A regional electricity grid operator inspects power lines and forest corridors from the air. Helicopters cost too much for routine flights, and small multirotors come back too soon. Its crews need an electric, unmanned observation aircraft that takes off and lands vertically in a small clearing and cruises on a wing. It carries a daylight camera, a thermal camera and a laser range finder.

Two people bring it in a van, fit its wings without tools and change its battery in the field. The operator buys by open tender and keeps its aircraft for eight years, so screws and rolling bearings must be ISO or common trade sizes. It already owns chargers and packs, which the aircraft must accept.

The maker is a small aircraft firm with machining, laminating and electronics benches. Its suppliers cast, mould, cut, print, form and coat metals and plastics.

| Need | Target or limit |
|---|---|
| Yearly volume | 150 |
| Take-off mass | 9 kg at most |
| Flight time on one pack | 2 h |
| Existing pack | 44.4 V, 700 Wh, 3.2 kg, 180 × 146 × 68 mm, XT90-S plug |
| Wingspan | 2.4 m at most |
| Longest packed piece | 1.2 m |
| Full thrust over weight | 1.6 at least |
| Flight load | 3.5 g |
| Landing | 1 m/s |
| Camera travel | endless turn; 15° above level to straight down |
| Standing height under camera | 60 mm at least |
| Weather | light rain, up to 40 °C |
| Price | under €30,000; bare replacement wing under €700 |

**Design reasoning**

**Hovering and cruising on one pack**

The pack fixes the energy. Two hours from 700 Wh allows 350 W on average, cameras and radio included. Hover will take several times that, so it has to be short and the wing must do the work.

A separate pusher behind four lifting rotors is the simple layout. It adds a motor, controller and propeller, 239 g, and drags four stopped propellers through the cruise. Tilting two of the four rotors needs two 47 g servos and their forks. Mass comes out about even, but only two propellers stand idle, so I tilt.

All four propellers hang under their pods. To push forwards, a hanging propeller must swing aft. On a front pod it would then cut its own arm, while behind a rear pod the air is free. The rear pair tilts.

The rotors stand 212 mm each side of the centreline. Two 17-inch propellers would overlap by 8 mm, so the front pair is 16-inch, 406 mm, with 18 mm between discs. The rear pair is 14-inch with more pitch for cruise.

A tail would need a boom, one more piece to pack. I leave it out and sweep the wing, so that the elevons work well behind the centre of gravity. The price is a narrow balance range. I estimate the centre of gravity at x 57, about 4% of the mean chord ahead of the neutral point, or 13 mm. A pack left 32 mm too far aft moves it 32 × 3.2 / 10.2 = 10 mm. The pack therefore drops between a stop and the foam, and a rib under the hatch keeps the hatch from closing over a misplaced one.

**A wing that is cheap to replace**

The wing's price rules out a hand-laminated shell. I press the wing in foam in a two-part mould and put the strength in bought carbon tubes: 16 and 10 mm spars to y 590, then an 8 mm outer spar. A printed mid rib joins the three. Cells lighten the foam and leave a 5 mm skin. Hull, deck and hatch are pressed the same way.

The spars slide into carbon sleeves through the body. At 3.5 g each wing lifts 125 N at the mid rib, for 9 kg; the body lifts the rest. In the 10 mm between the spars' inner ends the 18 × 1 main sleeve is alone. If all the weight hung on the walls of the tray that carries the pack, at y 88, it would see 125 N × 496 mm / 209 mm³ = 297 MPa, even with no help from the rear sleeve. At 10.2 kg that becomes about 340 MPa, so the tube must be ordered to a stated strength above that. A tongue on the root rib and one hand-turned screw stop the wing from sliding off, and an electrical plug mates on the same stroke.

**Frame, arms and legs**

A folded 1.5 mm aluminium tray carries the pack and boards. Two milled 10 mm side frames sit on the sleeves and hold the arms, 20 × 1.5 carbon tubes. A front rotor's 48 N acts 284 mm from its clamp: 13.6 N m, or 37 MPa. Strength does not set this diameter; the 17 mm bore for the leads is useful. Keys, dowels and cross pins fix each arm's roll, because a rolled arm would turn its thrust.

One clamp base fits all four places, 600 a year. The caps are handed because each also holds a raked leg. I take 100 N on a foot at landing, four times the mean static share. That gives 11.8 N m at the front socket and 14.1 at the rear, 570 and 680 MPa in a 6 mm carbon rod. A 5 mm rod would see 1,180 MPa at the rear. With the wing off, each leg pulls out once its set screw is loosened.

Pod shells, fairings, servo frames and housings are sintered in PA12. The eight pod halves all differ, and 150 aircraft a year would not repay injection moulds for them. Motor seats, forks and cradles are milled aluminium, since they carry thrust and, at the tilt axis, close fits.

**What each axis asks**

*Rotors.* Full thrust is 2 × (48 + 42) = 180 N. Balanced about x 57 at 10.2 kg, a front rotor hovers at 27 N and a rear one at 23 N. Scaled from peak torque, that is 0.59 and 0.52 N m, against ratings of 0.7 and 0.6. Ideal hover power is about 940 W; at 55% overall it becomes 1.7 kW, or 38 A. At peak torque each motor draws about 25 A from its 40 A controller.

*Pod tilt.* Thrust passes through the tilt axis, so the servo mainly holds weight. In cruise, motor and propeller are 0.197 kg at 34 mm: 0.23 N m at 3.5 g, against 1.2 rated. Two flanged 8 × 12 bearings in the fork carry the thrust, so the servo's shaft does not. The fork also stops the cradle just past each end.

*Elevons.* At 20 m/s, full dynamic pressure over one elevon is 7.5 N at 45 mm, or 0.34 N m. The servo's rated 0.3 N m becomes about 0.4 through the linkage. The hinge is swept, so the rod has a ball at each end.

*Camera.* Pan needs about 0.01 N m to start quickly and has 0.1. Tilt has 0.04 N m, which holds a 0.2 kg ball 20 mm off balance at 1 g but only 6 mm at 3.5 g. The ball's other parts, about 175 g, have their centre 7 mm ahead of the axis, some 1,200 g mm. A 31 g brass disc, bonded inside the back of the shell with its centre 37 mm behind the axis, takes off 1,150 and leaves the ball less than 1 mm out. This counts each camera as an even solid, so the first ball has to be checked for balance with its real cameras. A slip ring lets pan turn endlessly. Tilt has a lug in a groove, so that nobody can wind up the camera leads with the power off.

**Leads and bought parts**

Motors, servos, controllers, cameras, autopilot and radio are bought. Bearings are MF128 and 6802, and the machine screws are metric ISO. The leads run inside, though in cruise the rear pods' slots leave a short length open from below. At the tilt axis, 40 mm of the motor leads lies free between two grommets and arches round the pivot, so its length stays the same at every angle. The controllers sit on the outside of the tray's walls, which spread their heat; the video computer has a heat sink and fan behind a belly vent.

**Building it and opening it again**

The frame is bonded with both sleeves in place, then lowered into the hull. Sensors go in from above, computer and gimbal from below. Arms are finished on the bench and clamped on. The harness is laid while the deck is off, and six screws close it. The rear sleeve is not bonded: with a wing socket off, it slides out and frees the power board. In the field, only the wings, pack and magnetic hatch are handled.

**Against the brief**

- Mass: missed. With foam of 0.15 g/cm³ the estimate is 10.2 kg. Bead foam near 0.04 would take off 16.7 l × 0.11 = 1.8 kg; as glue and paint are not in the estimate, I reckon with 9 kg. All foam pieces must change to it. Most of the foam lies in the wings, behind the centre of gravity, so the balance then moves forward: the pack's place has to be worked out again, the mass checked, and the bonds tested in the softer foam.
- Flight time: missed. Two minutes of hover leave about 640 Wh, before the landing reserve is taken off. I assume a glide ratio of 9 at 20 m/s and 50% drive efficiency: 440 W, plus 35 W for electronics, gives about 80 minutes. Lighter foam alone will not reach two hours. They leave the drive at most 640 / 2 − 35 = 285 W, or 285 × 0.5 × 9 / 88.3 N = 14.5 m/s at 9 kg, which asks a lift coefficient of 0.9 from 0.75 m² of wing and body, close to the stall. So the cruise must be slower and the rear propellers more efficient; whether both suffice with the reserve kept, glide ratio and stall margin included, has to be worked out and flown.
- Existing pack: met in size, voltage and plug. The operator has still to confirm that it gives 38 A in hover and 90 A for seconds.
- Wingspan: met, 2,180 mm.
- Longest packed piece: met, 1,085 mm, a wing with its spars. The body is shorter than that only with its propellers turned crosswise; fore and aft they make it 1,237 mm.
- Thrust over weight: met at 15 °C with the present propellers at 10.2 kg, 1.8, and also for the front pair against its own share of the weight, 1.77. At 40 °C the air is 8% thinner and leaves 1.66 and 1.63, too close to 1.6 on an estimated mass. This holds on a charged pack: 7,800 rpm at 220 rpm per volt needs 35 V before losses, so a nearly empty pack gives less. Each flight ends in a hover on that pack, so the autopilot will be set to land while 1.6 still holds; a thrust test with the new rear propellers has to find that charge, for 40 °C too, and the reserve shortens the flight.
- Flight load: to be tested. The main sleeve's margin is open until its supplier states a strength; the outer spar, the printed mid rib and the bonds need a load test.
- Landing: to be tested. The rear legs are the most highly stressed pieces. The 100 N is assumed: the force at 1 m/s must first be worked out from the legs' stiffness.
- Camera travel: met, 20° up to 90° down with endless pan. The view is not always clear: legs, front propellers and wings enter the picture at some headings, and looking forward near the upper end the belly hides much of it. The blocked angles have to be plotted and put to the operator.
- Height under camera: met standing, 76 mm less about 5 that the legs give under the weight; in a landing they flex further.
- Rain and 40 °C: to be tested. The hatch has a sponge seal and the gimbal relies on narrow gaps.
- Tool-free wings: met, one hand screw each.
- Standard screws and bearings: met but for the two hand screws, which are made here with an M4 thread. Unless the operator agrees to them, bought M4 thumb screws must take their place.
- Volume: served by pressed foam and by printing without moulds; output to be tested in a first batch.
- Price: not costed. Pressed foam, bought tubes, printed shells and shared clamp bases serve it. Quotes must show the aircraft under €30,000 and the bare wing under €700 before release.
- Eight years' service: not shown. It takes the operator's yearly hours, then wear tests of tilt heads, spar sleeves and slip ring.

To the buyer: the model that follows does not yet have the lighter foam or the new rear propellers, and the charge at which the autopilot has to land is not yet known. All three hold up its release, as do the open tests, quotes and confirmations above.

design.py (build123d, millimetres) builds the pieces and their assembly, and ends with product, the parts list, where each made piece names the folder of its shop programs. Its other words: bodies: what moves as one, the first standing still; joins: how the copies of a body hold; joints: a tree, each at 0 in the pose drawn; flexible: thin and springy; loops: pins that close a linkage; cables: drawn only; order: each copy with the way it comes from, and how far; show: about six seconds of the product at work; yearly: how many are made in a year; spec: the ratings, loads, sizes and flows of such a product; drives: what moves each axis; balances: it walks, flies, swims or balances. Part 1 of 4:

FILE: design.py
"""Tailless tilt-rotor observation drone. x forward, y to the left wing, z up from the feet.

Handed pieces are drawn for the left side and mirrored. Where a piece has a copy on each side, the right one comes first.
"""

import math
from bisect import bisect
from functools import cache

from build123d import *


RIGHT, LEFT = SIDES = (-1, 1)
X, Y, Z = Vector(1, 0, 0), Vector(0, 1, 0), Vector(0, 0, 1)
CUT, ON_BASE = Mode.SUBTRACT, (Align.CENTER, Align.CENTER, Align.MIN)
DRAFT, SKY, GROUND = 1.5, 350, 150  # pockets in the foam open toward these two heights
WALL = 1.6  # sintered shells
BOND, SLIP = 0.05, 0.01  # ground tubes lie this much under their holes, and journals under their bearings
SLIDE, GLUE_GAP = 0.1, 0.3  # play of the spars in their sleeves; room for glue in a sintered seat
LEAD_IN, PRESS_PLUG, PRESS_RUBBER = 0.4, 0.08, 0.4
PIN_D = 3  # all keys, dowels and cross pins are ISO 2338

# Skin. Each section is given at these shares of its chord.
SHARES = (0.02, 0.08, 0.2, 0.38, 0.58, 0.76, 0.9)
FOIL_BELOW = (0.40, 0.68, 0.92, 1, 0.85, 0.58, 0.30)
FOIL_ABOVE = (0.32, 0.65, 0.95, 1, 0.76, 0.46, 0.22)  # upper surface
ROOT_Y = 235
TAIL_EDGE = 3  # blunt trailing edge
# y, nose x and z, tail x and z, depth below and height above the chord, thickness of the trailing edge
WING_ROWS = [
    (235, 192, 262, -200, 246, 22, 34, 3),
    (300, 171, 257, -208, 245, 20, 32, 3),
    (500, 124, 245, -233, 242, 15, 30, 3),
    (700, 57, 233, -259, 239, 11, 26, 3),
    (900, -28, 219, -285, 236, 8, 21, 3),
    (1000, -76, 214, -298, 235, 7, 18, 3),
    (1028, -108, 221, -304, 236, 6, 16, 3),
    (1046, -137, 231, -309, 239, 6, 17, 4),
    (1054, -150, 242, -311, 247, 10, 18, 7),
    (1062, -168, 262, -312, 267, 13, 17, 9),
    (1076, -202, 300, -312, 305, 11, 12, 9),
    (1090, -242, 338, -312, 343, 9, 9, 9),
]
WING_STATIONS = (235, 265, *range(300, 951, 50), 980, 1000, 1014, 1028, 1038, 1046, 1050, 1054, 1058, 1062, 1069, 1076, 1083, 1090)
WINGLET_TOP = 324
# y, nose x and z, tail x and z, then the heights of belly and back at the shares
BODY_ROWS = [
    (0, 349, 259, -228, 278, 229, 200, 174, 167, 185, 201, 214, 283, 307, 328, 336, 331, 317, 298),
    (45, 338, 259, -227, 277, 232, 204, 177, 168, 186, 202, 219, 282, 305, 326, 335, 330, 316, 297),
    (80, 316, 260, -224, 274, 237, 213, 189, 182, 193, 205, 226, 281, 303, 324, 332, 327, 312, 292),
    (125, 275, 261, -211, 260, 243, 225, 206, 200, 206, 213, 232, 279, 297, 314, 320, 312, 296, 275),
    (160, 242, 262, -202, 250, 247, 233, 220, 213, 215, 220, 234, 277, 293, 306, 309, 297, 281, 263),
    (195, 214, 262, -199, 247, 250, 240, 230, 223, 224, 229, 237, 275, 288, 299, 299, 287, 272, 257),
    (235, 192, 262, -200, 246, 253, 246, 239, 234, 234, 237, 241, 273, 283, 291, 290, 279, 266, 255),
]
BODY_STATIONS = (0, 22, 45, 63, 80, 102, 125, 142, 160, 178, 195, 215, 235)

# Spars and wing joint
SPAR_Z, SPAR_IN, SPAR_OUT = 249, 5, 590
MAIN_X, MAIN_D, REAR_X, REAR_D, SLEEVE_WALL = 35, 16, -60, 10, 1
SPARS = ((MAIN_X, MAIN_D), (REAR_X, REAR_D))
OUTER_SPAR, OUTER_D = (Vector(0, 470, 243), Vector(-120, 985, 225)), 8
RIB_T, RIB_AFT, COLLAR = 2, -184, 12
RIB_POCKET_X = (-72, 49)
SPAR_COVER_PLAN = [(148, 228), (66, 602), (-55, 875), (-108, 998), (-138, 998), (-124, 770), (-140, 602), (-140, 228)]
FOAM_SKIN, INLAY_GAP = 5, 0.2  # what the lightening cells leave of the foam; glue line round a cover
WING_CELLS = [[(54, 260), (131, 260), (66, 562), (54, 562)], [(-48, 260), (20, 260), (20, 458), (-48, 458)], [(-130, 260), (-74, 260), (-74, 566), (-130, 566)],
              [(-22, 606), (54, 606), (-60, 860), (-81, 860)], [(-128, 606), (-62, 606), (-108, 730), (-117, 730)]]
SPAR_COVER_FLOOR = [(210, SPAR_Z), (604, SPAR_Z), (1010, 229.5)]
LEAD_WAY = [Vector(-28, 245, 247), Vector(-45, 600, 245), Vector(-109, 772, 227)]
PLUG_AT, PLUG_SIZE = Vector(-28, ROOT_Y, 250), (20, 8)
LOCK_AT, TONGUE, LOCK_WELL, LOCK_WASHER = Vector(7, 217, 251.5), (22, 5), 10, (9, 4.3, 0.5)  # DIN 137 wave washer
SOCKET_Z, SOCKET_SCREWS, SLEEVE_LIP = (240.5, 259), ((-45, 250), (7, 250)), 2
SOCKET_POCKET = (-71, 23, 195, 245)

# Elevons
ELEVON_Y, ELEVON_GAP, HINGE_GAP = (641, 991), 3, 1
ELEVON_UP, ELEVON_DOWN, SERVO_RANGE = 22, 28, [-45, 29]
HINGE_X, HINGE_INNER_Z = (-154, -217), 237
HINGE_PLACES, HINGE_D, HINGE_SHANK = (30, 140, 325), 4.5, 22
SERVO_AT, SERVO_AXIS_Z, SERVO_ARM, SERVO_BAY = Vector(-110, 788, 221), -2, 17, 10
SERVO_LUGS, SERVO_COVER_SCREWS, SERVO_PORT = ((-15, 6), (15, 6)), ((-13, -16), (13, -16)), Vector(0, -12, 5)
LINK_Y, LINK_NECK, LINK_LENGTH, PUSHROD = 815, 3.5, 16, 66
HORN_X, HORN_BALL = -202, Vector(-193, LINK_Y, 212)

# Arms and legs
ARM_Y, ARM_D, ARM_WALL = 212, 20, 1.5
FRONT_DROOP, REAR_DROOP = 7.3, 6.2
FRONT_ARM = Pos(146, ARM_Y, 271) * Rot(0, FRONT_DROOP, 0)
REAR_ARM = Pos(-128, ARM_Y, 236.5) * Rot(0, -REAR_DROOP, 0)
FRONT_ARM_LENGTH, REAR_ARM_LENGTH = 294, 256
# A key in its clamp and a cross pin at its far end set the roll of each arm, and so the direction of its rotor's thrust
KEY_X, KEY_LENGTH, CROSS_PIN, CROSS_PIN_IN, ARM_SOCKET = 16, 6, 26, 8, 20.2
CLAMP_L, CLAMP_H, CLAMP_BASE, CLAMP_CAP, CLAMP_EAR, CLAMP_RIB, CLAMP_SLIT = 40, 31, 15, 21.5, 8, 18, 0.6
CLAMP_ROW, CLAMP_PITCH, EAR_CORNER = 12.6, 15, 3.5
# Front and rear cap: the screws, and from where to where the lower ear is cut out; the leg's socket lies in what is left
CAP_SCREWS = [[(-CLAMP_PITCH, CLAMP_ROW), (CLAMP_PITCH, CLAMP_ROW), (-CLAMP_PITCH, -CLAMP_ROW), (x, -CLAMP_ROW)] for x in (0, CLAMP_PITCH)]
CAP_EARS = [[(-27, 3.5)], [(-27, -11.5), (11.5, 27)]]
CLAMP_SCREWS = sorted({*CAP_SCREWS[0], *CAP_SCREWS[1]})
BASE_SCREWS, BASE_THREAD_FROM, CLAMP_THREAD = [(-10, 8), (10, 8)], 7.5, 10
BASE_DOWELS, DOWEL_LENGTH = [(-4, 8), (4, 8)], 16
ARM_SLEEVE, SLEEVE_NOSE = (25, 50), (5, 1.3)
LEG_D, LEG_Y, LEG_TOP, LEG_SCREW_IN, LEG_LENGTH, LEG_TAB = 6, 226.5, 4, 12, 250, 238
FRONT_FOOT, FRONT_RAKE, REAR_FOOT, REAR_RAKE = 277, 25, -267.5, -32.5
# height, shift from the rod's line, half length, half width
FRONT_FOOT_ROWS = [(0, 1, 10, 5), (6, 2, 13, 6.5), (16, 1, 9.5, 6), (32, 0, 8, 5.5), (48, 0, 7, 5), (70, -1, 8.5, 6), (95, 0, 7.5, 5.5), (114, 0, 5.2, 4.4)]
REAR_FOOT_ROWS = [(0, 0, 11, 4), (6, 0, 14.5, 5), (30, 0, 14, 5), (60, 0, 12.5, 5), (85, 0, 10, 5), (102, 0, 7.5, 4.7), (114, 0, 5.2, 4.4)]

# Rotors. Pod rows: x, half width, bottom, top, fullness
FRONT_MOTOR, MOTOR_D, MOTOR_H, MOTOR_RELIEF = Vector(450, ARM_Y, 232), 46, 30, 10
MOTOR_HOLES = [(25 / 2 * math.cos(a), 25 / 2 * math.sin(a)) for a in (math.radians(45 + 90 * k) for k in range(4))]  # four M3 on the 25 circle of 41-size motors
MOTOR_WINDOW, MOTOR_WINDING = (14.4, 8), 7  # radius and diameter of the four windows between them; depth of the winding under the base
PROP_HOLES, PROP_HUB = ((-6, 0), (6, 0)), 8  # propeller seat with a 4 pilot and two M3 12 apart
# Diameter, pitch, radius of the shoulder. The front pair is 16 inch, not 17, so that its two discs pass 18 apart
FRONT_PROP, REAR_PROP = (406, 152, 58), (356, 178, 44)
BLADE_FOIL = [(-0.5, -0.1), (-0.1, -0.4), (0.3, -0.42), (0.5, 0), (0.3, 0.5), (-0.1, 0.48), (-0.5, 0.1)]  # shares of chord and thickness
FRONT_PARKED, REAR_PARKED = {RIGHT: -3.3, LEFT: -5.7}, {RIGHT: 10, LEFT: 9.4}
FRONT_POD_ROWS = [(-74, 12.5, -2.5, 22.5, 2), (-65, 14, -5.5, 22.5, 2), (-51, 21.5, -15, 27, 2.3), (-28, 29, -23, 32, 2.3), (0, 31, -24, 33, 2.4),
                  (18, 27.5, -22, 28, 2.3), (30, 19, -15, 18, 2.1), (36, 10, -7, 10, 2), (38, 4, -2.5, 5.5, 2)]
REAR_POD_ROWS = [(-39, 4, -16, -8, 2), (-37, 11, -22, -2, 2), (-31, 20, -32, 7, 2.2), (-18, 29, -39, 17, 2.5), (0, 32, -41, 21, 2.6),
                 (22, 30, -41, 17, 2.6), (44, 24.5, -40, 9, 2.5), (56, 20, -37, 4, 2.4), (62, 16.5, -33, 1, 2.2)]
FRONT_POD_SCREWS, REAR_POD_SCREWS, LAMP = ((-20, 6.5), (5, 6.5)), ((-12, -9), (12, -9)), (18, 5)
SEAT_T, SEAT_HALF, SEAT_RIB, SEAT_BLOCK_X, SEAT_BLOCK_Z, WIRE_BORE = 3.5, 15, 3, (-52, -27), (-7.5, 19.5), 16
SEAT_RIB_TOP, SEAT_CORNER, WIRE_RUN = 10, 3.5, 9
POD_VENTS, POD_VENT = [(x, 12) for x in (-14, -5, 4, 13)], (12, 3.5)  # cooling air for a front motor enters here
POD_INLET = (11, 7)  # height and diameter of the hole in a front pod's nose
# Tilt head
PIVOT_AFT, PIVOT_UP, TILT = 278, 19, 90
FORK = REAR_ARM * Pos(-PIVOT_AFT, 0, PIVOT_UP)
PIVOT = FORK.position
FORK_HALF, FORK_WALL, FORK_NECK, FORK_BLOCK_X, FORK_BRIDGE = 20, 3.5, 13, (38, 58), (44, -16)
FORK_SIDE = [(58, -32), (38, -32), (38, -14), (12.5, -14.9), (-7, -9.5), (-13.5, 9), (30, 9), (44, -6), (58, -6)]
FORK_INSIDE, HOOD_AFT = FORK_HALF - FORK_WALL, -6
TILT_SERVO, TILT_SERVO_SCREWS, FORK_CORNER = (-8.5, 26, 15, 27), ((14, 4), (22, -4)), 5.5  # the servo's aft and front end, thickness and height
TILT_BEARING, TRUNNION_FLANGE, TRUNNION_SCREWS = (8, 12), 18, ((-6.5, 0), (6.5, 0))
TRUNNION_PILOT = (9, 3.1)  # lies in the cheek, and its end stops on the bearing's inner ring with 0.1 of float
CHEEK_IN, CHEEK_T, CRADLE_HALF, CRADLE_FLOOR = 21, 3, 17, (-17, -14)
REAR_CLOCK = Rot(0, 0, -20)  # brings a window of the rear motor under the gap beside the servo
*CRADLE_HOLES, CRADLE_LEAD = [tuple((REAR_CLOCK * Pos(x, y)).position)[:2] for x, y in (*MOTOR_HOLES, (0, -MOTOR_WINDOW[0]))]
LEAD_CLAMP, LEAD_CLAMP_SCREW = Plane((23, -11.7, -12.7), z_dir=(-4, -1, 1.4)), (23.5, -3)
LEAD_HOLE, LEAD_RING, LEAD_GRIP = 6.5, 10.5, 3
SPLINE, SPLINE_PLAY, SPLINE_THREAD, SPLINE_WASHER = (5.9, 5.4, 25), 0.01, (3.7, -7), (7, 3.2, 0.5)  # 25-tooth servo spline with its M3 centre screw

# Centre frame and bays
FRAME_T, FRAME_Y, FRAME_CORNER = 10, ARM_Y - CLAMP_BASE, 4.5
BAY_FLOOR = 236
FRAME_SIDE = [(-146, 239.5), (-70, 238.5), (-10, BAY_FLOOR), (48, BAY_FLOOR), (126, 266), (166, 268), (166, 283), (126, 288), (30, 264), (-108, 259.5), (-146, 251)]
# x, z, slope, length and height of the windows for the leads; x, z and diameter of the holes that save weight
LEAD_WINDOWS = {"Rear grommet": (-88, 249.5, 0, 32, 13), "Plug grommet": (-27, 249.5, 0, 26, 18), "Front grommet": (83, 263.5, 17, 40, 18)}
FRAME_RELIEFS, GROMMET_WALL = [(-4, 249.5, 13), (17.5, 250, 12), (54, 254, 12), (114, 273, 15)], 0.8
TRAY_T, TRAY_BEND, TRAY_HALF, TRAY_X, TRAY_Z = 1.5, 1.5, 88, (-135, 239), (224, 268)
FLOOR_Z = TRAY_Z[0] + TRAY_T
TRAY_FLOOR_WINDOWS = [(-56, 0, 108, 140), (28, 0, 22, 140), (107, 0, 66, 116), (200, 0, 38, 116)]
TRAY_WALL_WINDOWS, WINDOW_CORNER = [(-16, 245, 62, 28), (146, 247, 52, 28), (205, 247, 52, 28)], 6
ESC_X, ESC_Z, ESC_SIZE, ESC_PLATE, ESC_SCREWS = (82, -98), 249, (44, 11, 28), (60, 2.5), (-26, 26)
ESC_PORT, TRAY_INSIDE = 18, TRAY_HALF - TRAY_T
BATTERY_X, BATTERY, PAD_T = 172, (180, 146, 68), 3
BATTERY_TOP = FLOOR_Z + PAD_T + BATTERY[2]
# The pack is lowered aft of its place, slides forward and drops between its stop and the foam; only there does the hatch shut over it.
# That puts the centre of gravity at x 57, about 4% of the mean chord ahead of the neutral point.
BATTERY_AFT, BATTERY_SLIDE, PAD_X = BATTERY_X - BATTERY[0] / 2, 32, (84, 238)
STOP_X, STOP_HALF, STOP_HIGH, STOP_SCREWS = (58, BATTERY_AFT - 0.5), 30, 8, ((66, -20), (66, 20))
STRAP_X, STRAP = (125, 204), (20, 1.5)
BOARD_X, BOARD, BOARD_HOLES, BOARD_Z = -56, (140, 140, 1.6), [(x, y) for x in (-63, 63) for y in (-49, 49)], TRAY_Z[0] + 6
SPACER, SHELF_T = 32, 1.5
SHELF_Z = BOARD_Z + BOARD[2] + SPACER
PILOT_X, PILOT, RADIO_X, RADIO, RADIO_SCREWS = -56, (78, 44, 17), -114, (34, 56, 12), (-20, 20)
MAINS_X, MAINS_POLE, MAINS, MAINS_PIN = -4, 5.5, (10.2, 21, 16), 4.4  # XT90 for circuit boards
MAINS_POSTS, SHELF_NOTCH = [(63, y) for y in (-15, 15)], (-15, 22)
FEED_X, FEED_PITCH = (-6, -24), 5  # XT30 outlets of the front and the rear controllers
PILOT_PORTS, PORT_Z = [*(-23 - 9 * k for k in range(7)), -87.5], 5
# Width, length and height of the plugs: JST GH with four, five and six ways, JST PH with three, MR30
PLUGS = {"Signal plug": (6.25, 7, 4), "Pulse plug": (7.5, 7, 4), "Supply plug": (8.75, 7, 4), "Elevon plug": (7.8, 7, 4.4), "Phase plug": (13.4, 14, 4.4)}
OUTLET_Y, TILT_FEED, ELEVON_FEED, RADIO_FEED = 63, -103, -40, -118  # upright sockets along the board's sides, clear of the shelf
GIMBAL_FEED, COMPUTER_FEED = 0, -24
DECK_AFT = -158
DECK_PLAN = [(DECK_AFT, 250), (174, 250), (190, 200), (252, 112), (302, 42)]
DECK_FLOOR = [(-200, SPAR_Z), (60, SPAR_Z), (116, 262), (360, 262)]
HATCH_X, HATCH_HALF, HATCH_SEAT, HATCH_LEDGE, HATCH_GAP = (-142, 248), 96, 285, 12, 1.4
SEAL, SEAL_Z = (2, 3), (289, 304)  # sponge strip round the hatch, squeezed 30%; it falls aft, and so does the water on it
DECK_SCREWS = [(x, side * y, z) for x, y, z in ((-143, 124, SPAR_Z), (205, 158, 262), (279, 45, 262)) for side in SIDES]
DECK_BUSH = (7, 6, 12, 10, 8)  # diameter and length of its shank and of its body; height of the screw's seat
CHEEK_CELL, DECK_CELL = [(126, 102), (232, 102), (172, 173), (126, 173)], [(-70, 106), (110, 106), (110, 172), (-30, 172)]
HULL_CELLS = [CHEEK_CELL, [(-80, 114), (-14, 114), (-14, 176), (-80, 176)], [(14, 114), (110, 114), (110, 172), (14, 172)], [(-124, 74), (230, 74), (230, 82), (108, 82), (108, 101), (-124, 101)]]
HATCH_RIB_X, HATCH_CELL_X, HATCH_CELL_HALF = (68, 80), (-64, 224), 74
MAGNETS, MAGNET = [(x, side * y) for x, y in ((-128, 83), (230, 87)) for side in SIDES], (12, 3)  # poles up on the left and down on the right, for the compass
GRIP_AT, GRIP = Vector(-105, 0, 305), (42, 66, 2)

# Belly and fittings
BELLY_SKIN, BELLY_SEAM = Vector(1, 0, -1.8), 166  # seam behind the vent
BELLY_PLAN = [(-164, 0), (-142, 37), (-131, 37), (-25, 155), (17, 155), (47, 78), (135, 78), (139, 125), (BELLY_SEAM, 125)]
NOSE_PLAN = [(BELLY_SEAM + 0.4, 125), (249, 124), (288, 78), (343, 19), (345, 0)]
VENT_PLAN, VENT_PITCH, VENT_SLOT = [(173, 53), (268, 44), (295, 33)], 5, 3
VENT_BORDER, VENT_RIB = (8, 0.8), (4, 2.5)  # width and rise of the border beside the vent, and of the rib at each end
BELLY_SCREWS, NOSE_SCREWS = [(x, s * y) for x, y in ((-110, 35), (0, 138)) for s in SIDES], [(x, s * y) for x, y in ((249, 103), (326, 18)) for s in SIDES]
ANCHOR, BOSS_RISE = (11, 9), 7
AIR_HOLES = ((146, 208, 19), (-98, 132, 12), (-103, 182, 6))
BELLY_SLIT = (1.4, 2)  # width and depth of the slit from the housing's corner to the front air hole
ANTENNA_AT, ANTENNA_BEND, ANTENNA_SWIVEL = Vector(18, 185, 219), 48, {RIGHT: -100, LEFT: 114}
ANTENNA_BOSS, SMA_THREAD, SMA_HEX, SMA_NUT = 12.4, 6.35, 8, 1.6
PITOT_TIP, PITOT_DROOP, PITOT = Vector(472, 0, 260), 10, (9, 5, 183)
PITOT_NOSE, AIRSPEED_PORT = (6.6, 4), 6
CAPILLARY, LINER_LENGTH, PITOT_BUSH, HOSE = (3, 2), 190, 4, 4
STATIC_HOLES, STATIC_NIPPLE, STATIC_LEAN = (70, 1), (176.5, 12), 25  # distance from the tip and diameter; distance and length
PITOT_WAY = Vector(math.cos(math.radians(PITOT_DROOP)), 0, -math.sin(math.radians(PITOT_DROOP)))
NOSE_CAMERA_AT, NOSE_CAMERA_D = Vector(351, 0, 249), 12
TAIL_X, TAIL_HALF, TAIL_Z, TAIL_SCREWS, BUTTON_Z = (-227, DECK_AFT - 1), 84, 270, ((-180, -55), (-180, 55)), 278
GNSS_AT, GNSS = Vector(-184, 0, 262), (30, 30, 10)
LIDAR_AT, LIDAR, AIRSPEED_AT, AIRSPEED = Vector(-98, -132, BAY_FLOOR), (20, 18, 8), Vector(288, -14, 238), (20, 16, 9)
COMPUTER_X, COMPUTER, COMPUTER_HOLES = 200, (70, 54, 12), [(x, y) for x in (-27, 27) for y in (-18, 18)]
COMPUTER_TOP = FLOOR_Z - 8
SINK, SINK_BASE, FIN_LENGTH, FIN_SLOTS, FIN_SLOT = (64, 48, 14), 3, 42, (2.25, 6.75, 11.25, 20.75), 3
FAN, FAN_THREAD, FAN_HOLES = (40, 40, 10), 8, [(x, y) for x in (-16, 16) for y in (-16, 16)]  # 40 fan, holes 32 apart

# Gimbal
BALL_AT, BALL_R, BALL_FLAT, FACE_X, FACE_SEAM = Vector(107, 0, 122), 46, 37, 36, 26
PAN, LOOK_DOWN, LOOK_RANGE = -7, 17, (-20, 90)
YOKE = Pos(BALL_AT) * Rot(0, 0, PAN)
BALL = YOKE * Rot(0, LOOK_DOWN, 0)
WINDOWS = ((-12, 12, 19), (12, 11, 15), (0, -13, 28))  # daylight camera, range finder, thermal camera: y, z, diameter
CAMERA_BACK, CAMERA_PLATE_T, CAMERA_SCREWS = -6, 1.5, (-5, 5)
BALL_POSTS = ((-23, -9), (11, -28), (2, 29))
BALL_WEIGHT, BALL_WEIGHT_AT = (24, 8), Vector(-41, 0, 3)  # brass disc at the back of the shell, which balances the cameras about the tilt axis
TILT_MOTOR, TILT_ROTOR_HOLES, TILT_STATOR_HOLES = (28, 15), ((-7, 0), (7, 0)), ((-9.5, 0), (9.5, 0))
YOKE_IN, YOKE_OUT, YOKE_WEB, YOKE_ARM, YOKE_TOP, YOKE_HUB = 37.5, 46, 3, 21, (48, 52), 56
LUG_D, LUG_HIGH, LUG_R, LUG_PLAY, LUG_OVERRUN = 3, 2.5, 18, 0.5, 2  # the ball's stop lug; its groove runs on this many degrees past the range
CAP_D, CAP_SEAT, SERVICE_PORT = 38, 44.5, ((-28, -22.5), (-14, 2))
PAN_MOTOR, PAN_HOLES, SLIP_RING_HOLES = (42, 23), [(15 * c, 15 * s) for c, s in ((1, 0), (0, 1), (-1, 0), (0, -1))], ((-6.4, -6.4), (6.4, 6.4))
PLATE_Z, PLATE_T, SLIP_RING_FLANGE = BALL_AT.Z + YOKE_HUB + PAN_MOTOR[1], 3, 2.4
MOUNTS, MOUNT_D = [(x, y) for x in (-42, 42) for y in (-42, 42)], 12
PAN_HOUSING, PAN_HOUSING_SCREWS, CONTROL_SCREWS = (100, 25), ((0, -44), (0, 44), (44, 0)), ((-32, -14), (-32, 14))
PAN_LEAD_HOLE = (18, 19, 7)
WELL_D, WELL_TOP = 108, 194
CONTROL, GYRO, GYRO_Z = (22, 40, 8), (12, 12, 3), 14
BALL_BEARING = (15, 17.9, 18.3, 24, 5)  # 6802: bore, both races, outside, width
STUB_HOLES, STUB = ((-11, 0), (11, 0)), (11, 28, 1.2, YOKE_IN + YOKE_WEB - BALL_FLAT + BALL_BEARING[4])  # bore, flange, its thickness, journal

# Head diameter, head height and key of the screws
HEADS = {"ISO4762": {2: (3.8, 2, 1.5), 3: (5.5, 3, 2.5)}, "ISO7380": {2.5: (4.7, 1.4, 1.5), 3: (5.7, 1.65, 2), 4: (7.6, 2.2, 2.5)},
         "ISO10642": {2: (4.48, 1.24, 1.3), 3: (6.72, 1.86, 2)}, "TAPPING": {2.2: (4.2, 1.8, 1.2), 2.9: (5.5, 2.4, 1.6)}}
CLEAR = {2: 2.4, 2.2: 2.5, 2.5: 2.9, 2.9: 3.3, 3: 3.4, 4: 4.5}
PILOT_HOLE, CLINCH_HOLE = {2.2: 1.7, 2.9: 2.3}, 4.2


def eased(rows, at):
    """The row at a station, on curves that pass through the given rows and never overshoot them."""
    k = min(max(bisect([r[0] for r in rows], at) - 1, 0), len(rows) - 2)
    rates = [[(v - u) / (b[0] - a[0]) for u, v in zip(a, b)] for a, b in zip(rows, rows[1:])]
    slopes = [rates[0], *([2 * p * q / (p + q) if p * q > 0 else 0 for p, q in zip(a, b)] for a, b in zip(rates, rates[1:])), rates[-1]]
    h = rows[k + 1][0] - rows[k][0]
    t = (at - rows[k][0]) / h
    return [(1 + 2 * t) * (1 - t) ** 2 * a + t * (1 - t) ** 2 * h * p + t * t * (3 - 2 * t) * b + t * t * (t - 1) * h * q
            for a, b, p, q in zip(rows[k], rows[k + 1], slopes[k], slopes[k + 1])]


def section(y, nose_x, nose_z, tail_x, tail_z, heights, edge):
    """One curve from the trailing edge along the underside, round the nose and back over the top."""
    places = [(nose_x + share * (tail_x - nose_x), y, z) for share, z in zip(SHARES * 2, heights)]
    count, runs = len(SHARES), [*(math.sqrt(share) for share in SHARES), 1]
    points = [(tail_x, y, tail_z - edge / 2), *places[:count][::-1], (nose_x, y, nose_z), *places[count:], (tail_x, y, tail_z + edge / 2)]
    return Edge.make_spline([Vector(p) for p in points], parameters=[*(-r for r in runs[::-1]), 0, *runs])


def wing_section(y):
    _, nose_x, nose_z, tail_x, tail_z, depth, height, edge = eased(WING_ROWS, y)
    chord = [nose_z + share * (tail_z - nose_z) for share in SHARES]
    below = [z - f * depth - s * (edge - TAIL_EDGE) / 2 for z, f, s in zip(chord, FOIL_BELOW, SHARES)]
    above = [z + f * height + s * (edge - TAIL_EDGE) / 2 for z, f, s in zip(chord, FOIL_ABOVE, SHARES)]
    return section(y, nose_x, nose_z, tail_x, tail_z, below + above, edge)


def body_section(y):
    row = eased([(-r[0], *r[1:]) for r in BODY_ROWS[:0:-1]] + BODY_ROWS, y)
    return section(y, *row[1:5], row[5:], TAIL_EDGE)


def skin_z(x, y, above=False):
    """The height of the underside, or of the top, at a place of the plan."""
    curve = wing_section(abs(y)) if abs(y) > ROOT_Y else body_section(y)
    near, far = 0, 1 if above else -1
    for _ in range(24):
        middle = (near + far) / 2
        point = curve.geom_adaptor().Value(middle)
        near, far = (middle, far) if point.X() > x else (near, middle)
    return point.Z()


def closed(curve):
    return Wire([curve, Edge.make_line(curve @ 1, curve @ 0)])


@cache
def wing_skin():
    return Solid.make_loft([closed(wing_section(y)) for y in WING_STATIONS])


@cache
def body_skin():
    return Solid.make_loft([closed(body_section(y)) for y in (*(-y for y in BODY_STATIONS[:0:-1]), *BODY_STATIONS)])


def pod_skin(rows, wall=0.0):
    """A pod along x through rows (x, half width, bottom, top, fullness); with wall, the room inside it."""
    steps = [0]
    for a, b in zip(rows, rows[1:]):
        steps.append(steps[-1] + math.dist(a[:2], b[:2]))
    table, wires = [(s, *row) for s, row in zip(steps, rows)], []
    for k in range(19):
        run = steps[-1] * k / 18
        before, (_, x, half, low, high, full), after = (eased(table, run + d) for d in (-1, 0, 1))
        lean = math.atan2(after[2] - before[2], after[1] - before[1])
        x, half, rise = x + wall * math.sin(lean), half - wall * math.cos(lean), (high - low) / 2 - wall * math.cos(lean)
        turns = [(math.cos(t), math.sin(t)) for t in (math.tau * (i + 0.5) / 16 for i in range(16))]
        reach = [(abs(c) ** full + abs(s) ** full) ** (-1 / full) for c, s in turns]
        points = [Vector(x, half * c * r, (low + high) / 2 + rise * s * r) for (c, s), r in zip(turns, reach)]
        wires.append(Wire([Edge.make_spline(points, periodic=True, parameters=list(range(17)))]))
    return Solid.make_loft(wires)


def on_both(shape_points):
    """A whole plan from the points of its left half."""
    return [*shape_points, *((x, -y) for x, y in shape_points[::-1] if y)]


def corners(x0, x1, y0, y1):
    return [(x0, y0), (x1, y0), (x1, y1), (x0, y1)]


def plan(points, radius=0.0, plane=Plane.XY):
    """A polygon with rounded corners, as a sketch on a plane."""
    turn = sum(a[0] * b[1] - b[0] * a[1] for a, b in zip(points, [*points[1:], points[0]]))
    with BuildSketch(plane) as sketch:
        Polygon(*(points if turn > 0 else points[::-1]), align=None)
        if radius:
            fillet(sketch.vertices(), radius)
    return sketch.sketch


def slot(long, wide, plane=Plane.XY):
    with BuildSketch(plane) as sketch:
        SlotOverall(long, wide)
    return sketch.sketch


def hexagon(across, z=0.0):
    with BuildSketch(Plane.XY.offset(z)) as sketch:
        RegularPolygon(across / 2, 6, major_radius=False)
    return sketch.sketch


def side_plane(y):
    """Sketch plane at y with x forward and its second axis up; it looks toward -y."""
    return Plane.XZ.offset(-y)


def block(x0, x1, y0, y1, z0, z1, mode=Mode.ADD):
    add(Solid.make_box(x1 - x0, y1 - y0, z1 - z0, Plane((x0, y0, z0))), mode=mode)


def pin(at, along, d, length):
    return Solid.make_cylinder(d / 2, length, Plane(at, z_dir=along))


def boss(at, along, d, length):
    add(pin(at, along, d, length))


def bore(at, along, d, depth):
    add(pin(at, along, d, depth), mode=CUT)


def seat_bore(at, along, d, depth):
    """A bore with a lead-in."""
    bore(at, along, d, depth)
    add(Solid.make_cone(d / 2 + LEAD_IN, d / 2 - LEAD_IN, 2 * LEAD_IN, Plane(at, z_dir=along)), mode=CUT)


def countersink(at, along, d, depth):
    """Clearance hole for an ISO 10642 screw."""
    head = HEADS["ISO10642"][d][0] / 2
    bore(at, along, CLEAR[d], depth)
    add(Solid.make_cone(head, 0.5, head - 0.5, Plane(at, z_dir=along)), mode=CUT)


def turned(points):
    """A solid of revolution about z from points (radius, z)."""
    return Solid.revolve(Face(Wire.make_polygon([(r, 0, z) for r, z in points])), 360, Axis.Z)


def pocket(points, radius, floor, mouth):
    """A moulded pocket: the plan holds at its floor and widens toward its mouth."""
    depth = abs(mouth - floor)
    face = Face(plan(points, radius).face().outer_wire().offset_2d(depth * math.tan(math.radians(DRAFT))))
    solid = Solid.extrude_taper(face if face.normal_at().Z > 0 else -face, Z * depth, DRAFT)
    return Pos(0, 0, mouth) * (solid.mirror(Plane.XY) if mouth > floor else solid)


def well(x, y, d, floor, mouth):
    """A round moulded pocket."""
    levels = (floor, (floor + mouth) / 2, mouth)
    return Solid.make_loft([Wire.make_circle(d / 2 + abs(z - floor) * math.tan(math.radians(DRAFT)), Plane((x, y, z))) for z in levels])


def groove(a, b, d, rise=40):
    """A moulded groove with a round floor, open upward, for a tube or lead from a to b."""
    way, lean = (b - a).normalized(), math.radians(DRAFT)
    across = Plane(a - way * 10, x_dir=Z.cross(way), z_dir=way)
    u, v = d / 2 * math.cos(lean), -d / 2 * math.sin(lean)
    top = u + (rise - v) * math.tan(lean)
    edges = [Edge.make_three_point_arc((-u, v), (0, -d / 2), (u, v)), *Wire.make_polygon([(u, v), (top, rise), (-top, rise), (-u, v)], close=False).edges()]
    solid = Solid.extrude(across * Face(Wire(edges)), way * ((b - a).length + 20))
    level = Vector(way.X, way.Y, 0).normalized()
    for end, inward in ((a - level, level), (b + level, -level)):
        solid = solid.split(Plane(end, z_dir=inward + Z * math.tan(2 * lean)))
    return solid


def opposite(left):
    """The right-hand piece."""
    with BuildPart() as piece:
        add(left)
        mirror(about=Plane.XZ, mode=Mode.REPLACE)
    return piece.part


def sided(side, place):
    """A place on the left side, or its mirror image."""
    (x, y, z), (a, b, c) = place.position, place.orientation
    return Location((x, side * y, z), (side * a, b, side * c))


def both(*places, turn=False):
    """The places on the right side, then on the left; with turn, the right copies are swung round to face outboard."""
    return [sided(side, place) * Rot(0, 0, 180 * (turn and side == RIGHT)) for side in SIDES for place in places]


def facing(at, out, ahead=None):
    """The place of a screw or other round piece whose z points this way."""
    return Location(Plane(at, x_dir=ahead, z_dir=out))



def hinge_plane():
    """x forward, y outboard along the hinge; the elevon's trailing edge lies in this plane."""
    tails = [Vector(row[3], row[0], row[4]) for row in (eased(WING_ROWS, y) for y in ELEVON_Y)]
    inner = Vector(HINGE_X[0], ELEVON_Y[0], HINGE_INNER_Z)
    up = (tails[1] - tails[0]).cross(tails[0] - inner).normalized()
    run, span = HINGE_X[1] - HINGE_X[0], ELEVON_Y[1] - ELEVON_Y[0]
    along = Vector(run, span, -(up.X * run + up.Y * span) / up.Z)
    return Plane(inner, x_dir=along.cross(up), z_dir=up)


HINGE = hinge_plane()
HINGES = [HINGE.location * Pos(0, run, 0) for run in HINGE_PLACES]
HORN_AT = Vector(HORN_X, LINK_Y - LINK_NECK - 1.5, round(skin_z(HORN_X, LINK_Y), 1))
HORN_TOP = round(skin_z(HORN_X, LINK_Y, above=True), 1)
SERVO_BALL = Vector(SERVO_AT.X, LINK_Y, SERVO_AT.Z + SERVO_AXIS_Z - SERVO_ARM)
SWEEP = math.atan2(HINGE_X[0] - HINGE_X[1], ELEVON_Y[1] - ELEVON_Y[0])


@cache
def spar_cover_seat(gap=0.0):
    """The recess in the wing's top that the spar cover fills."""
    middle = sum(x for x, _ in SPAR_COVER_PLAN) / len(SPAR_COVER_PLAN)
    points = [(x + math.copysign(gap, middle - x), y) for x, y in SPAR_COVER_PLAN]
    above = plan([*SPAR_COVER_FLOOR, (SPAR_COVER_FLOOR[-1][0], SKY + 10), (SPAR_COVER_FLOOR[0][0], SKY + 10)], plane=Plane.YZ.offset(-200))
    return (pocket(points, 6, 225, 310) & Solid.extrude(above.face(), X * 400)).solid()


def spar_beds(start, end, grow=0.0):
    return [pin((x, start, SPAR_Z), Y, d + grow, end - start) for x, d in SPARS]


def wing_root():
    """What the upper half of a mould takes off the root, with draft."""
    return pocket(corners(-260, 260, 200, ROOT_Y + RIB_T - 0.6), 2, 210, SKY)


def cells(plans, skin, upward):
    """Lightening cells that open upward or downward and whose floor follows the skin."""
    inside = Pos(0, 0, FOAM_SKIN if upward else -FOAM_SKIN) * skin
    return [(pocket(points, 4, *((180, 300) if upward else (335, 235))) & inside).solid() for points in plans]


@cache
def wing_pockets():
    """What the upper and the lower half of the mould form."""
    (inner, outer), (x0, x1) = ELEVON_Y, HINGE_X
    ahead = (HINGE_GAP + 0.3) / math.cos(SWEEP)
    upper = [spar_cover_seat(), *cells(WING_CELLS, wing_skin(), True), *spar_beds(225, SPAR_OUT - 5), groove(*OUTER_SPAR, OUTER_D),
             *(groove(a - (b - a).normalized() * 2, b, 6 + k) for k, (a, b) in enumerate(zip(LEAD_WAY, LEAD_WAY[1:]))),
             wing_root(), pocket(corners(*RIB_POCKET_X, 225, ROOT_Y + RIB_T + COLLAR + 2), 3, 238.5, 300),
             pocket(corners(*RIB_POCKET_X, SPAR_OUT - COLLAR - 1, SPAR_OUT + 3), 3, 233, 300),
             pocket([(-340, inner + 1), (x0 + ahead - 1, inner + 1), (x1 + ahead - 1, outer - 1), (-340, outer - 1)], 1.5, 200, 300),
             pocket(corners(-340, -150, 1060, 1110), 3, WINGLET_TOP, SKY + 20)]
    x, y, z = SERVO_AT
    lower = [pocket(corners(x - 20, x + 20, y - 22, y + 27), 4, z + SERVO_BAY, GROUND), pocket(corners(x - 29.5, x + 29.5, y - 24.5, y + 8.5), 10.5, z + 1, GROUND)]
    return upper, lower


def wing_holes():
    """Place, way, diameter and depth of what is drilled in the left wing: the hinge points have foam all round."""
    return [(hinge.position, HINGE.x_dir, HINGE_D, HINGE_SHANK + 2) for hinge in HINGES]


@cache
def make_left_wing():
    upper, lower = wing_pockets()
    with BuildPart() as wing:
        add(wing_skin())
        for room in upper + lower:
            add(room, mode=CUT)
        for hole in wing_holes():
            bore(*hole)
    return wing.part


def make_right_wing():
    return opposite(make_left_wing())


@cache
def spar_cover_pockets():
    lower = [*cells(WING_CELLS, wing_skin(), False), *spar_beds(225, SPAR_OUT - 5), pocket(corners(*RIB_POCKET_X, 225, ROOT_Y + RIB_T + COLLAR + 2), 3, 259.5, 200),
             pocket(corners(*RIB_POCKET_X, SPAR_OUT - COLLAR - 1, SPAR_OUT + 3), 3, 258.5, 200), pocket(corners(-34, -22, 245, 266), 3, 252, 200)]
    return [wing_root()], lower


@cache
def make_left_spar_cover():
    upper, lower = spar_cover_pockets()
    with BuildPart() as cover:
        add(wing_skin())
        add(spar_cover_seat(INLAY_GAP), mode=Mode.INTERSECT)
        for room in upper + lower:
            add(room, mode=CUT)
    return cover.part


def make_right_spar_cover():
    return opposite(make_left_spar_cover())


@cache
def elevon_blank():
    """The elevon's outline in the hinge's frame: bevelled above and below the hinge, drafted at both ends."""
    slope, chord, reach = math.tan(SWEEP), 130, 20
    length = (ELEVON_Y[1] - ELEVON_Y[0]) / math.cos(SWEEP)
    levels = []
    for z, bevel in ((-reach, ELEVON_DOWN + 1), (0, 0), (reach, ELEVON_UP + 1)):
        back, end = abs(z) * math.tan(math.radians(bevel)), ELEVON_GAP + abs(z) * math.tan(math.radians(3))
        levels.append(Wire.make_polygon([(-x, y + x * slope, z) for x, y in ((back, end), (back, length - end), (chord, length - end), (chord, end))]))
    return Solid.make_loft(levels, ruled=True)


def elevon_holes():
    """Place, way, diameter and depth of what is drilled in the left elevon."""
    to_local = HINGE.location.inverse()
    peg = to_local * Pos(HORN_AT - Z * 3)
    return [*((Vector(0, run, 0), -X, HINGE_D, HINGE_SHANK + 2) for run in HINGE_PLACES), (peg.position, Plane(peg).z_dir, 5, 28)]


@cache
def make_left_elevon():
    with BuildPart() as elevon:
        add(HINGE.location.inverse() * wing_skin())
        add(elevon_blank(), mode=Mode.INTERSECT)
        for hole in elevon_holes():
            bore(*hole)
    return elevon.part


def make_right_elevon():
    return opposite(make_left_elevon())


@cache
def make_left_root_rib():
    """Closes the wing's root, ties both spars and carries the plug and the tongue that the wing screw locks. It is bonded with the spars in their sleeves."""
    face = ROOT_Y + RIB_T
    with BuildPart() as rib:
        extrude(Face(closed(wing_section(ROOT_Y))), RIB_T + 2, dir=Y)
        split(bisect_by=Plane((0, face - 0.6, 210), z_dir=(0, -1, math.tan(math.radians(DRAFT)))))
        split(bisect_by=Plane.YZ.offset(RIB_AFT))
        for x, d in SPARS:
            boss((x, face - 1, SPAR_Z), Y, d + 4, COLLAR + 1)
            seat_bore((x, face + COLLAR, SPAR_Z), -Y, d + GLUE_GAP, RIB_T + COLLAR)
        (wide, high), (x, _, z) = PLUG_SIZE, PLUG_AT
        block(x - wide / 2 - 2, x + wide / 2 + 2, face - 1, face + 10, z - high / 2 - 2, z + high / 2 + 2)
        extrude(plan(corners(x - wide / 2 - 0.2, x + wide / 2 + 0.2, z - high / 2 - 0.2, z + high / 2 + 0.2), plane=side_plane(face + 10)), RIB_T + 10, mode=CUT)
        (wide, high), (x, y, z) = TONGUE, LOCK_AT
        tongue = [(x - wide / 2, face - 1), (x - wide / 2, y - 7), (x - wide / 2 + 3, y - 9), (x + wide / 2 - 3, y - 9), (x + wide / 2, y - 7), (x + wide / 2, face - 1)]
        extrude(plan(tongue, plane=Plane.XY.offset(z)), high / 2, both=True)
        bore((x, y, z - high), Z, 5, 2 * high)
    return rib.part


def make_right_root_rib():
    return opposite(make_left_root_rib())


@cache
def make_left_mid_rib():
    """Hands the outer spar's load to the two plug-in spars."""
    a, b = OUTER_SPAR
    start, way = SPAR_OUT - COLLAR, (b - a).normalized()
    cross = a + way * ((SPAR_OUT - COLLAR / 2 - a.Y) / way.Y)
    with BuildPart() as rib:
        extrude(plan([(REAR_X, SPAR_Z + 6), (REAR_X, SPAR_Z - 7), (cross.X - 5, 234), (MAIN_X, SPAR_Z - 9), (MAIN_X, SPAR_Z + 8)], plane=side_plane(SPAR_OUT - 3)), 4)
        for x, d in SPARS:
            boss((x, start, SPAR_Z), Y, d + 2.8, COLLAR + 2)
        boss(cross - way * 5, way, OUTER_D + 2.8, 10)
        for x, d in SPARS:
            seat_bore((x, start, SPAR_Z), Y, d + GLUE_GAP, COLLAR)
        bore(cross - way * 12, way, OUTER_D + GLUE_GAP, 24)
        bore((LEAD_WAY[1].X + 1, start, LEAD_WAY[1].Z + 0.5), Y, 7, COLLAR)
    return rib.part


def make_right_mid_rib():
    return opposite(make_left_mid_rib())


@cache
def make_left_wing_socket():
    """The wing screw clamps the rib's tongue on its floor. The body's half of the plug has room all round, and is bonded while the two are mated. A lip keeps the rear sleeve in."""
    (low, high), (x, y, z), (wide, thick), mouth = SOCKET_Z, LOCK_AT, TONGUE, ROOT_Y - 0.5
    with BuildPart() as socket:
        block(SOCKET_SCREWS[0][0] - 4, x, FRAME_Y, FRAME_Y + 3, low + 2, high)
        block(x - wide / 2 - 3, x + wide / 2 + 3, FRAME_Y, mouth, low, high)
        block(x - wide / 2 - 0.5, x + wide / 2 + 0.5, y - 10, mouth, z - thick / 2, z + thick / 2 + 0.6, CUT)
        chamfer(socket.faces().sort_by(Axis.Y)[-1].inner_wires()[0].edges(), 0.8)
        bore((x, y, low), Z, 5, 6)
        bore((x, y, low), Z, CLEAR[4], high - low)
        bore((x, y, z), Z, LOCK_WELL, high - z)
        (wide, thick), (x, _, z) = PLUG_SIZE, PLUG_AT
        block(x - wide / 2 - 2, x + wide / 2 + 2, FRAME_Y, mouth, z - thick / 2 - 2, z + thick / 2 + 2)
        block(x - wide / 2 - 0.5, x + wide / 2 + 0.5, mouth - 16, mouth, z - thick / 2 - 0.5, z + thick / 2 + 0.5, CUT)
        block(x - 8, x + 8, FRAME_Y, mouth, z - 3, z + 3, CUT)
        block(REAR_X, x - wide / 2 - 1, mouth - 4, mouth, SPAR_Z - 4, SPAR_Z + 4)
        boss((REAR_X, mouth, SPAR_Z), -Y, REAR_D + 6, 6)
        seat_bore((REAR_X, mouth - 6, SPAR_Z), Y, REAR_D + 2 * SLEEVE_WALL + GLUE_GAP, 6 - SLEEVE_LIP)
        seat_bore((REAR_X, mouth, SPAR_Z), -Y, REAR_D + 0.5, 6)
        boss((SOCKET_SCREWS[0][0], FRAME_Y, SOCKET_SCREWS[0][1]), Y, 7, 10)
        for x, z in SOCKET_SCREWS:
            bore((x, FRAME_Y, z), Y, PILOT_HOLE[2.9], 8.5)
    return socket.part


def make_right_wing_socket():
    return opposite(make_left_wing_socket())


WING_SCREW = (13, 8, 36, 14, 8)  # M4 length; neck diameter and length; knurled head diameter and height


@cache
def make_wing_screw():
    thread, neck, rise, head, high = WING_SCREW
    with BuildPart() as screw:
        add(turned([(0, -thread), (1.5, -thread), (2, 0.5 - thread), (2, 0), (neck / 2, 0), (neck / 2, rise), (head / 2 - 0.5, rise), (head / 2, rise + 0.5),
                    (head / 2, rise + high - 1), (head / 2 - 1, rise + high), (0, rise + high)]))
    return screw.part


@cache
def make_servo_frame():
    with BuildPart() as frame:
        extrude(plan(corners(-19.8, 19.8, -21.8, 20), 4, Plane.XY.offset(4)), SERVO_BAY - 4)
        for x, y in SERVO_COVER_SCREWS:
            boss((x, y, 1), Z, 6, 3)
        block(-7, 7, -22, -5.5, 4, SERVO_BAY, CUT)
        for x, y in (*SERVO_LUGS, *SERVO_COVER_SCREWS):
            bore((x, y, 0), Z, PILOT_HOLE[2.2], SERVO_BAY)
    return frame.part


@cache
def make_servo_cover():
    with BuildPart() as cover:
        extrude(plan(corners(-29, 29, -24, 8), 10, Plane.XY.offset(1)), -2)
        extrude(plan(corners(-14, 14, -8.5, 19), 2.5, Plane.XY.offset(1)), -10.8)
        fillet(cover.faces().sort_by(Axis.Z)[0].edges(), 2)
        block(-12, 12, -6.5, 20, -8.4, 1, CUT)
        for x, y in SERVO_COVER_SCREWS:
            bore((x, y, -1), Z, CLEAR[2.2], 2)
    return cover.part


@cache
def make_horn():
    """Cross-shaped foot on the elevon's underside, a peg through the foam, and the blade for the ball."""
    ball, tail = HORN_BALL - HORN_AT, skin_z(HORN_X - 44, LINK_Y) - HORN_AT.Z
    foot = [(10, 3), (5, 5), (4, 19), (0, 19), (-5, 5), (-14, 3), (-45, 1.7)]
    with BuildPart() as horn:
        extrude(plan(on_both(foot), 0.8, Plane((0, 0, 0.2), x_dir=(44, 0, -tail), z_dir=(tail, 0, 44))), -1.8)
        blade = [(9, -1), (ball.X + 4, ball.Z), (ball.X + 1, ball.Z - 4), (ball.X - 4, ball.Z - 3), (-12, tail * 12 / 44 - 6), (-38, tail * 38 / 44 - 2.6), (-38, tail * 38 / 44 - 1)]
        extrude(plan(blade, 0.4, side_plane(1.5)), 3)
        boss((0, 0, -1), Z, 5 - BOND, HORN_TOP - HORN_AT.Z + 0.8)
        bore((0, 0, HORN_TOP - HORN_AT.Z), -Z, PILOT_HOLE[2.2], 8)
        bore((ball.X, -2, ball.Z), Y, 2.2, 4)
    return horn.part


@cache
def make_horn_plate():
    with BuildPart() as plate:
        add(turned([(CLEAR[2.2] / 2, 0), (8, 0), (8, 0.9), (3, 1.5), (CLEAR[2.2] / 2, 1.5)]))
    return plate.part


@cache
def make_hinge_point(moving):
    """One half of a barbed pin hinge; the hinge's axis is y."""
    r = HINGE_D / 2 - BOND / 2
    with BuildPart() as half:
        Sphere(r)
        add(Plane(origin=(0, 0, 0), z_dir=-X if moving else X) * turned([(0, 1), (1.2, 1), (1.2, 2.8), (r, 3.5), (r, HINGE_SHANK - 3), (0.8, HINGE_SHANK), (0, HINGE_SHANK)]))
        if moving:
            block(-2.4, 3, 0.7, 3, -3, 3, CUT)
            block(-2.4, 3, -3, -0.7, -3, 3, CUT)
            bore((0, -3, 0), Y, 1.06, 6)
        else:
            block(-3, 2.4, -0.75, 0.75, -3, 3, CUT)
            boss((0, -1, 0), Y, 1, 2)
    return half.part


@cache
def make_elevon_servo():
    with BuildPart() as case:
        extrude(plan(corners(-11.5, 11.5, -8, 4), 1.5, side_plane(19)), 25)
        extrude(plan(corners(-18, 18, 2.5, 9.5), 2.5, Plane.XY.offset(4)), -1.2)
        block(-5, 5, SERVO_PORT.Y, -6, 1.5, 9)
        add(Pos(SERVO_PORT) * Rot(0, 0, 180) * make_plug("Elevon plug", 0), mode=CUT)
        for x, y in SERVO_LUGS:
            bore((x, y, 0), Z, CLEAR[2.2], 5)
        bore((0, 19, SERVO_AXIS_Z), -Y, 5.06, 6)
    return case.part


@cache
def make_elevon_servo_arm():
    face = LINK_Y - LINK_NECK - SERVO_AT.Y
    with BuildPart() as arm:
        with BuildSketch(side_plane(face)):
            with Locations((0, SERVO_AXIS_Z)):
                Circle(4.2)
            with Locations((0, SERVO_AXIS_Z - SERVO_ARM)):
                Circle(2.8)
            make_hull()
        extrude(amount=3)
        boss((0, 13.1, SERVO_AXIS_Z), Y, 5, face - 12.1)
        bore((0, face, SERVO_AXIS_Z - SERVO_ARM), -Y, 2.2, 3)
    return arm.part


@cache
def make_link_ball():
    with BuildPart() as stud:
        Sphere(2.4)
        boss((0, 0, 0), -Z, 2.2, LINK_NECK)
        boss((0, 0, 0.8 - LINK_NECK), -Z, 4, 0.8)
        boss((0, 0, -LINK_NECK), -Z, 2, 5.5)
    return stud.part


@cache
def make_link_socket():
    with BuildPart() as socket:
        Cylinder(3.8, 2.8)
        boss((3.2, 0, 0), X, 4.2, LINK_LENGTH - 3.2)
        Sphere(2.43, mode=CUT)
        bore((5, 0, 0), X, 2, LINK_LENGTH)
    return socket.part


@cache
def make_wing_plug(socket):
    """Six-way blind-mate pair; y points outboard from the parting."""
    wide, high = PLUG_SIZE
    with BuildPart() as plug:
        block(-wide / 2, wide / 2, *((-16.5, -0.5) if socket else (0, 11)), -high / 2, high / 2)
        if socket:
            block(-8.1, 8.1, -7, 0, -2.1, 2.1, CUT)
        else:
            block(-8, 8, -6, 0, -2, 2)
            chamfer(plug.faces().sort_by(Axis.Y)[0].edges(), 0.8)
    return plug.part


@cache
def make_tube(d, wall, length, play=BOND):
    """Carbon tube or rod along z, cut to length."""
    with BuildPart() as tube:
        with BuildSketch():
            Circle((d - play) / 2)
            if wall:
                Circle(d / 2 - wall, mode=CUT)
        extrude(amount=length)
        chamfer([e for e in tube.edges().filter_by(GeomType.CIRCLE) if e.radius > d / 2 - play], 0.3)
    return tube.part


@cache
def make_arm(length):
    """The two notches at z = 0 go over the clamp's key; the cross pin goes through the far end."""
    key = CLAMP_L / 2 - KEY_X
    with BuildPart() as arm:
        add(make_tube(ARM_D, ARM_WALL, length))
        extrude(slot(2 * key + PIN_D + SLIP, PIN_D + SLIP, Plane((0, 0, 0), x_dir=Z, z_dir=Y)), ARM_D, both=True, mode=CUT)
        bore((0, -ARM_D, length - CROSS_PIN_IN), Y, PIN_D, 2 * ARM_D)
    return arm.part


# Centre body

BELLY_ANCHORS = [Vector(x, y, round(skin_z(x, y)) + BOSS_RISE) for x, y in BELLY_SCREWS + NOSE_SCREWS]
LEGS = [Pos(x, LEG_Y, 0) * Rot(0, -rake, 0) for x, rake in ((FRONT_FOOT, FRONT_RAKE), (REAR_FOOT, REAR_RAKE))]


def leg_in_clamp(arm, leg):
    """Where the leg's line meets the floor of its socket, and the way out, in the arm's frame."""
    local = Plane(arm.inverse() * leg)
    return local.origin + local.z_dir * ((LEG_TOP - local.origin.Z) / local.z_dir.Z), -local.z_dir

def leg_screw(arm, leg):
    """Where the set screw that holds the leg enters the cap."""
    top, out = leg_in_clamp(arm, leg)
    return top + out * LEG_SCREW_IN + Y * (CLAMP_CAP - top.Y)


LEG_RODS = [arm * facing(*leg_in_clamp(arm, leg)) for arm, leg in zip((FRONT_ARM, REAR_ARM), LEGS)]


def each_side(*solids):
    return [s for solid in solids for s in (solid, solid.mirror(Plane.XZ))]


@cache
def over_deck_floor():
    return Solid.extrude(plan([*DECK_FLOOR, (DECK_FLOOR[-1][0], SKY + 20), (DECK_FLOOR[0][0], SKY + 20)], plane=side_plane(280)).face(), Y * -560)


@cache
def deck_seat(gap=0.0):
    points = [(x - math.copysign(gap, x), y) for x, y in DECK_PLAN]
    return (pocket(on_both(points), 12, SPAR_Z - 4, SKY) & over_deck_floor()).solid()


def sleeve_beds():
    return [pin((x, -250, SPAR_Z), Y, d + 2 * SLEEVE_WALL, 500) for x, d in SPARS]


def root_faces():
    """The upper half of a mould forms both root faces, with draft."""
    return each_side(pocket(corners(-260, 260, ROOT_Y - 0.2, 275), 2, 232, SKY + 10))


def arm_beds():
    """Open beds in which the front arms leave the leading edge."""
    return each_side(groove(*((FRONT_ARM * Pos(run, 0, 0)).position for run in (19, 80)), ARM_D + 0.5))


def belly_slit():
    (wide, deep), a, b = BELLY_SLIT, Vector(*BELLY_PLAN[4], GROUND), Vector(*AIR_HOLES[0][:2], GROUND)
    column = Solid.extrude(slot((b - a).length, wide, Plane((a + b) / 2, x_dir=b - a, z_dir=Z)).face(), Z * 110)
    return (column - Pos(0, 0, deep) * body_skin()).solids().sort_by(Axis.Z)[0]


def battery_nose(floor, mouth):
    """Room for the pack's front end; its wall is the stop."""
    half = BATTERY[1] / 2 + 2
    return pocket(corners(222, BATTERY_X + BATTERY[0] / 2 + 0.5, -half, half), 6, floor, mouth)


@cache
def hull_pockets():
    """What the upper and the lower half of the mould form."""
    side_bay = [(-150, 100), (-131, 110), (-116, 201), (119, 201)]
    upper = [deck_seat(), *root_faces(), *sleeve_beds(), *arm_beds(), pocket(corners(322, 365, -8, 8), 3, 276, SKY),
             pocket(corners(TRAY_X[0] - 3, TRAY_X[1] + 4, -TRAY_HALF - 2, TRAY_HALF + 2), 6, TRAY_Z[0] - 2.5, 300),
             pocket(corners(-135, 116, -107, 107), 5, 228.5, 300), pocket(on_both(side_bay), 5, BAY_FLOOR, 300),
             battery_nose(FLOOR_Z + 1.5, 300), pocket(corners(230, 275, -22, 22), 5, 221, 300), pocket(corners(245, 300, -26, 26), 6, AIRSPEED_AT.Z, 300),
             pocket(corners(TAIL_X[0] - 20, DECK_AFT + 8, -TAIL_HALF - 0.3, TAIL_HALF + 0.3), 2, TAIL_Z, SKY),
             pocket(corners(GNSS_AT.X - 16, GNSS_AT.X + 16, -16, 16), 3, GNSS_AT.Z, 300), pocket(corners(-210, -140, 10, 22), 3, 257, 300),
             *(well(x, y, ANCHOR[0], TAIL_Z - ANCHOR[1], 300) for x, y in TAIL_SCREWS), *(well(x, y, ANCHOR[0], z - ANCHOR[1], 300) for x, y, z in DECK_SCREWS),
             *each_side(pocket(corners(-102, 117, 190, 224), 4, 240.5, 300), pocket(corners(*SOCKET_POCKET), 3, 239.5, 300),
                        pocket(corners(108, 171, 183, 245), 3, 252, 300), pocket(corners(-148, -108, 183.5, 199), 2, 238, 300),
                        pocket(corners(-152, -100, 190, 245), 2, 215, 300), *cells(HULL_CELLS, body_skin(), True))]
    rear_arm = Plane(REAR_ARM)
    channel = groove(Vector(-215, 0, 0), Vector(-145, 0, 0), ARM_SLEEVE[0] + 0.6).mirror(Plane.XY)
    lower = [pocket(corners(-58, 303, -66, 66), 22, 223, GROUND),
             *(well(x, y, ANCHOR[0], z + ANCHOR[1], GROUND) for x, y, z in BELLY_ANCHORS),
             *each_side(rear_arm * Pos(-REAR_ARM.position.X, 0, 0) * channel, *(well(x, y, d, 256, GROUND) for x, y, d in AIR_HOLES),
                        well(ANTENNA_AT.X, ANTENNA_AT.Y, ANTENNA_BOSS, 240, GROUND), belly_slit())]
    return upper, lower


def hull_holes():
    """Place, way, diameter and depth of what is drilled in the hull."""
    legs = [((leg * Pos(0, 0, 258)).position, Plane(leg).z_dir, LEG_D + 0.5, 28) for leg in both(LEGS[0])]
    return [(PITOT_TIP - PITOT_WAY * 140, -PITOT_WAY, PITOT[0], 44), (NOSE_CAMERA_AT, -X, NOSE_CAMERA_D, 62), *legs]


@cache
def make_body_hull():
    upper, lower = hull_pockets()
    with BuildPart() as hull:
        add(body_skin())
        for room in upper + lower:
            add(room, mode=CUT)
        for hole in hull_holes():
            bore(*hole)
    return hull.part


@cache
def hatch_seat(gap=0.0):
    return pocket(corners(HATCH_X[0] + gap, HATCH_X[1] - gap, gap - HATCH_HALF, HATCH_HALF - gap), 14 - gap, HATCH_SEAT, SKY + 10)


@cache
def deck_pockets():
    upper = [hatch_seat(), *root_faces(), *arm_beds(), pocket(corners(HATCH_X[0] + HATCH_LEDGE, HATCH_X[1] - HATCH_LEDGE, HATCH_LEDGE - HATCH_HALF, HATCH_HALF - HATCH_LEDGE), 26, 272, SKY),
             *(well(x, y, MAGNET[0] + BOND, HATCH_SEAT - MAGNET[1], SKY) for x, y in MAGNETS),
             *(well(x, y, d, z + rise, SKY) for x, y, z in DECK_SCREWS for d, rise in ((DECK_BUSH[0], -2), (DECK_BUSH[2], DECK_BUSH[1]))),
             *each_side(well(LOCK_AT.X, LOCK_AT.Y, LOCK_WELL, 255, SKY))]
    inner_skin = Pos(0, 0, 0.5 - FOAM_SKIN) * body_skin()
    side_bay = [(-131, 101), (-131, 138), (-148, 148), (-148, 222), (116, 222), (116, 245), (169, 245), (169, 183), (116, 180), (116, 101)]
    lower = [*sleeve_beds(), pocket(corners(-143, TRAY_X[1] + 2, -TRAY_HALF - 1, TRAY_HALF + 1), 8, 278, 230),
             pocket(corners(-139, 118, -110, 110), 5, 277, 230), battery_nose(BATTERY_TOP + 6, 230), pocket(corners(252, 315, -20, 20), 5, 299, 230), pocket(corners(-170, -135, 9, 23), 3, 266, 230),
             *each_side((pocket(side_bay, 4, 293, 230) & inner_skin).solid(), pocket(corners(*SOCKET_POCKET), 3, SOCKET_Z[1] + 0.5, 230), *cells([CHEEK_CELL, DECK_CELL], body_skin(), False))]
    return upper, lower
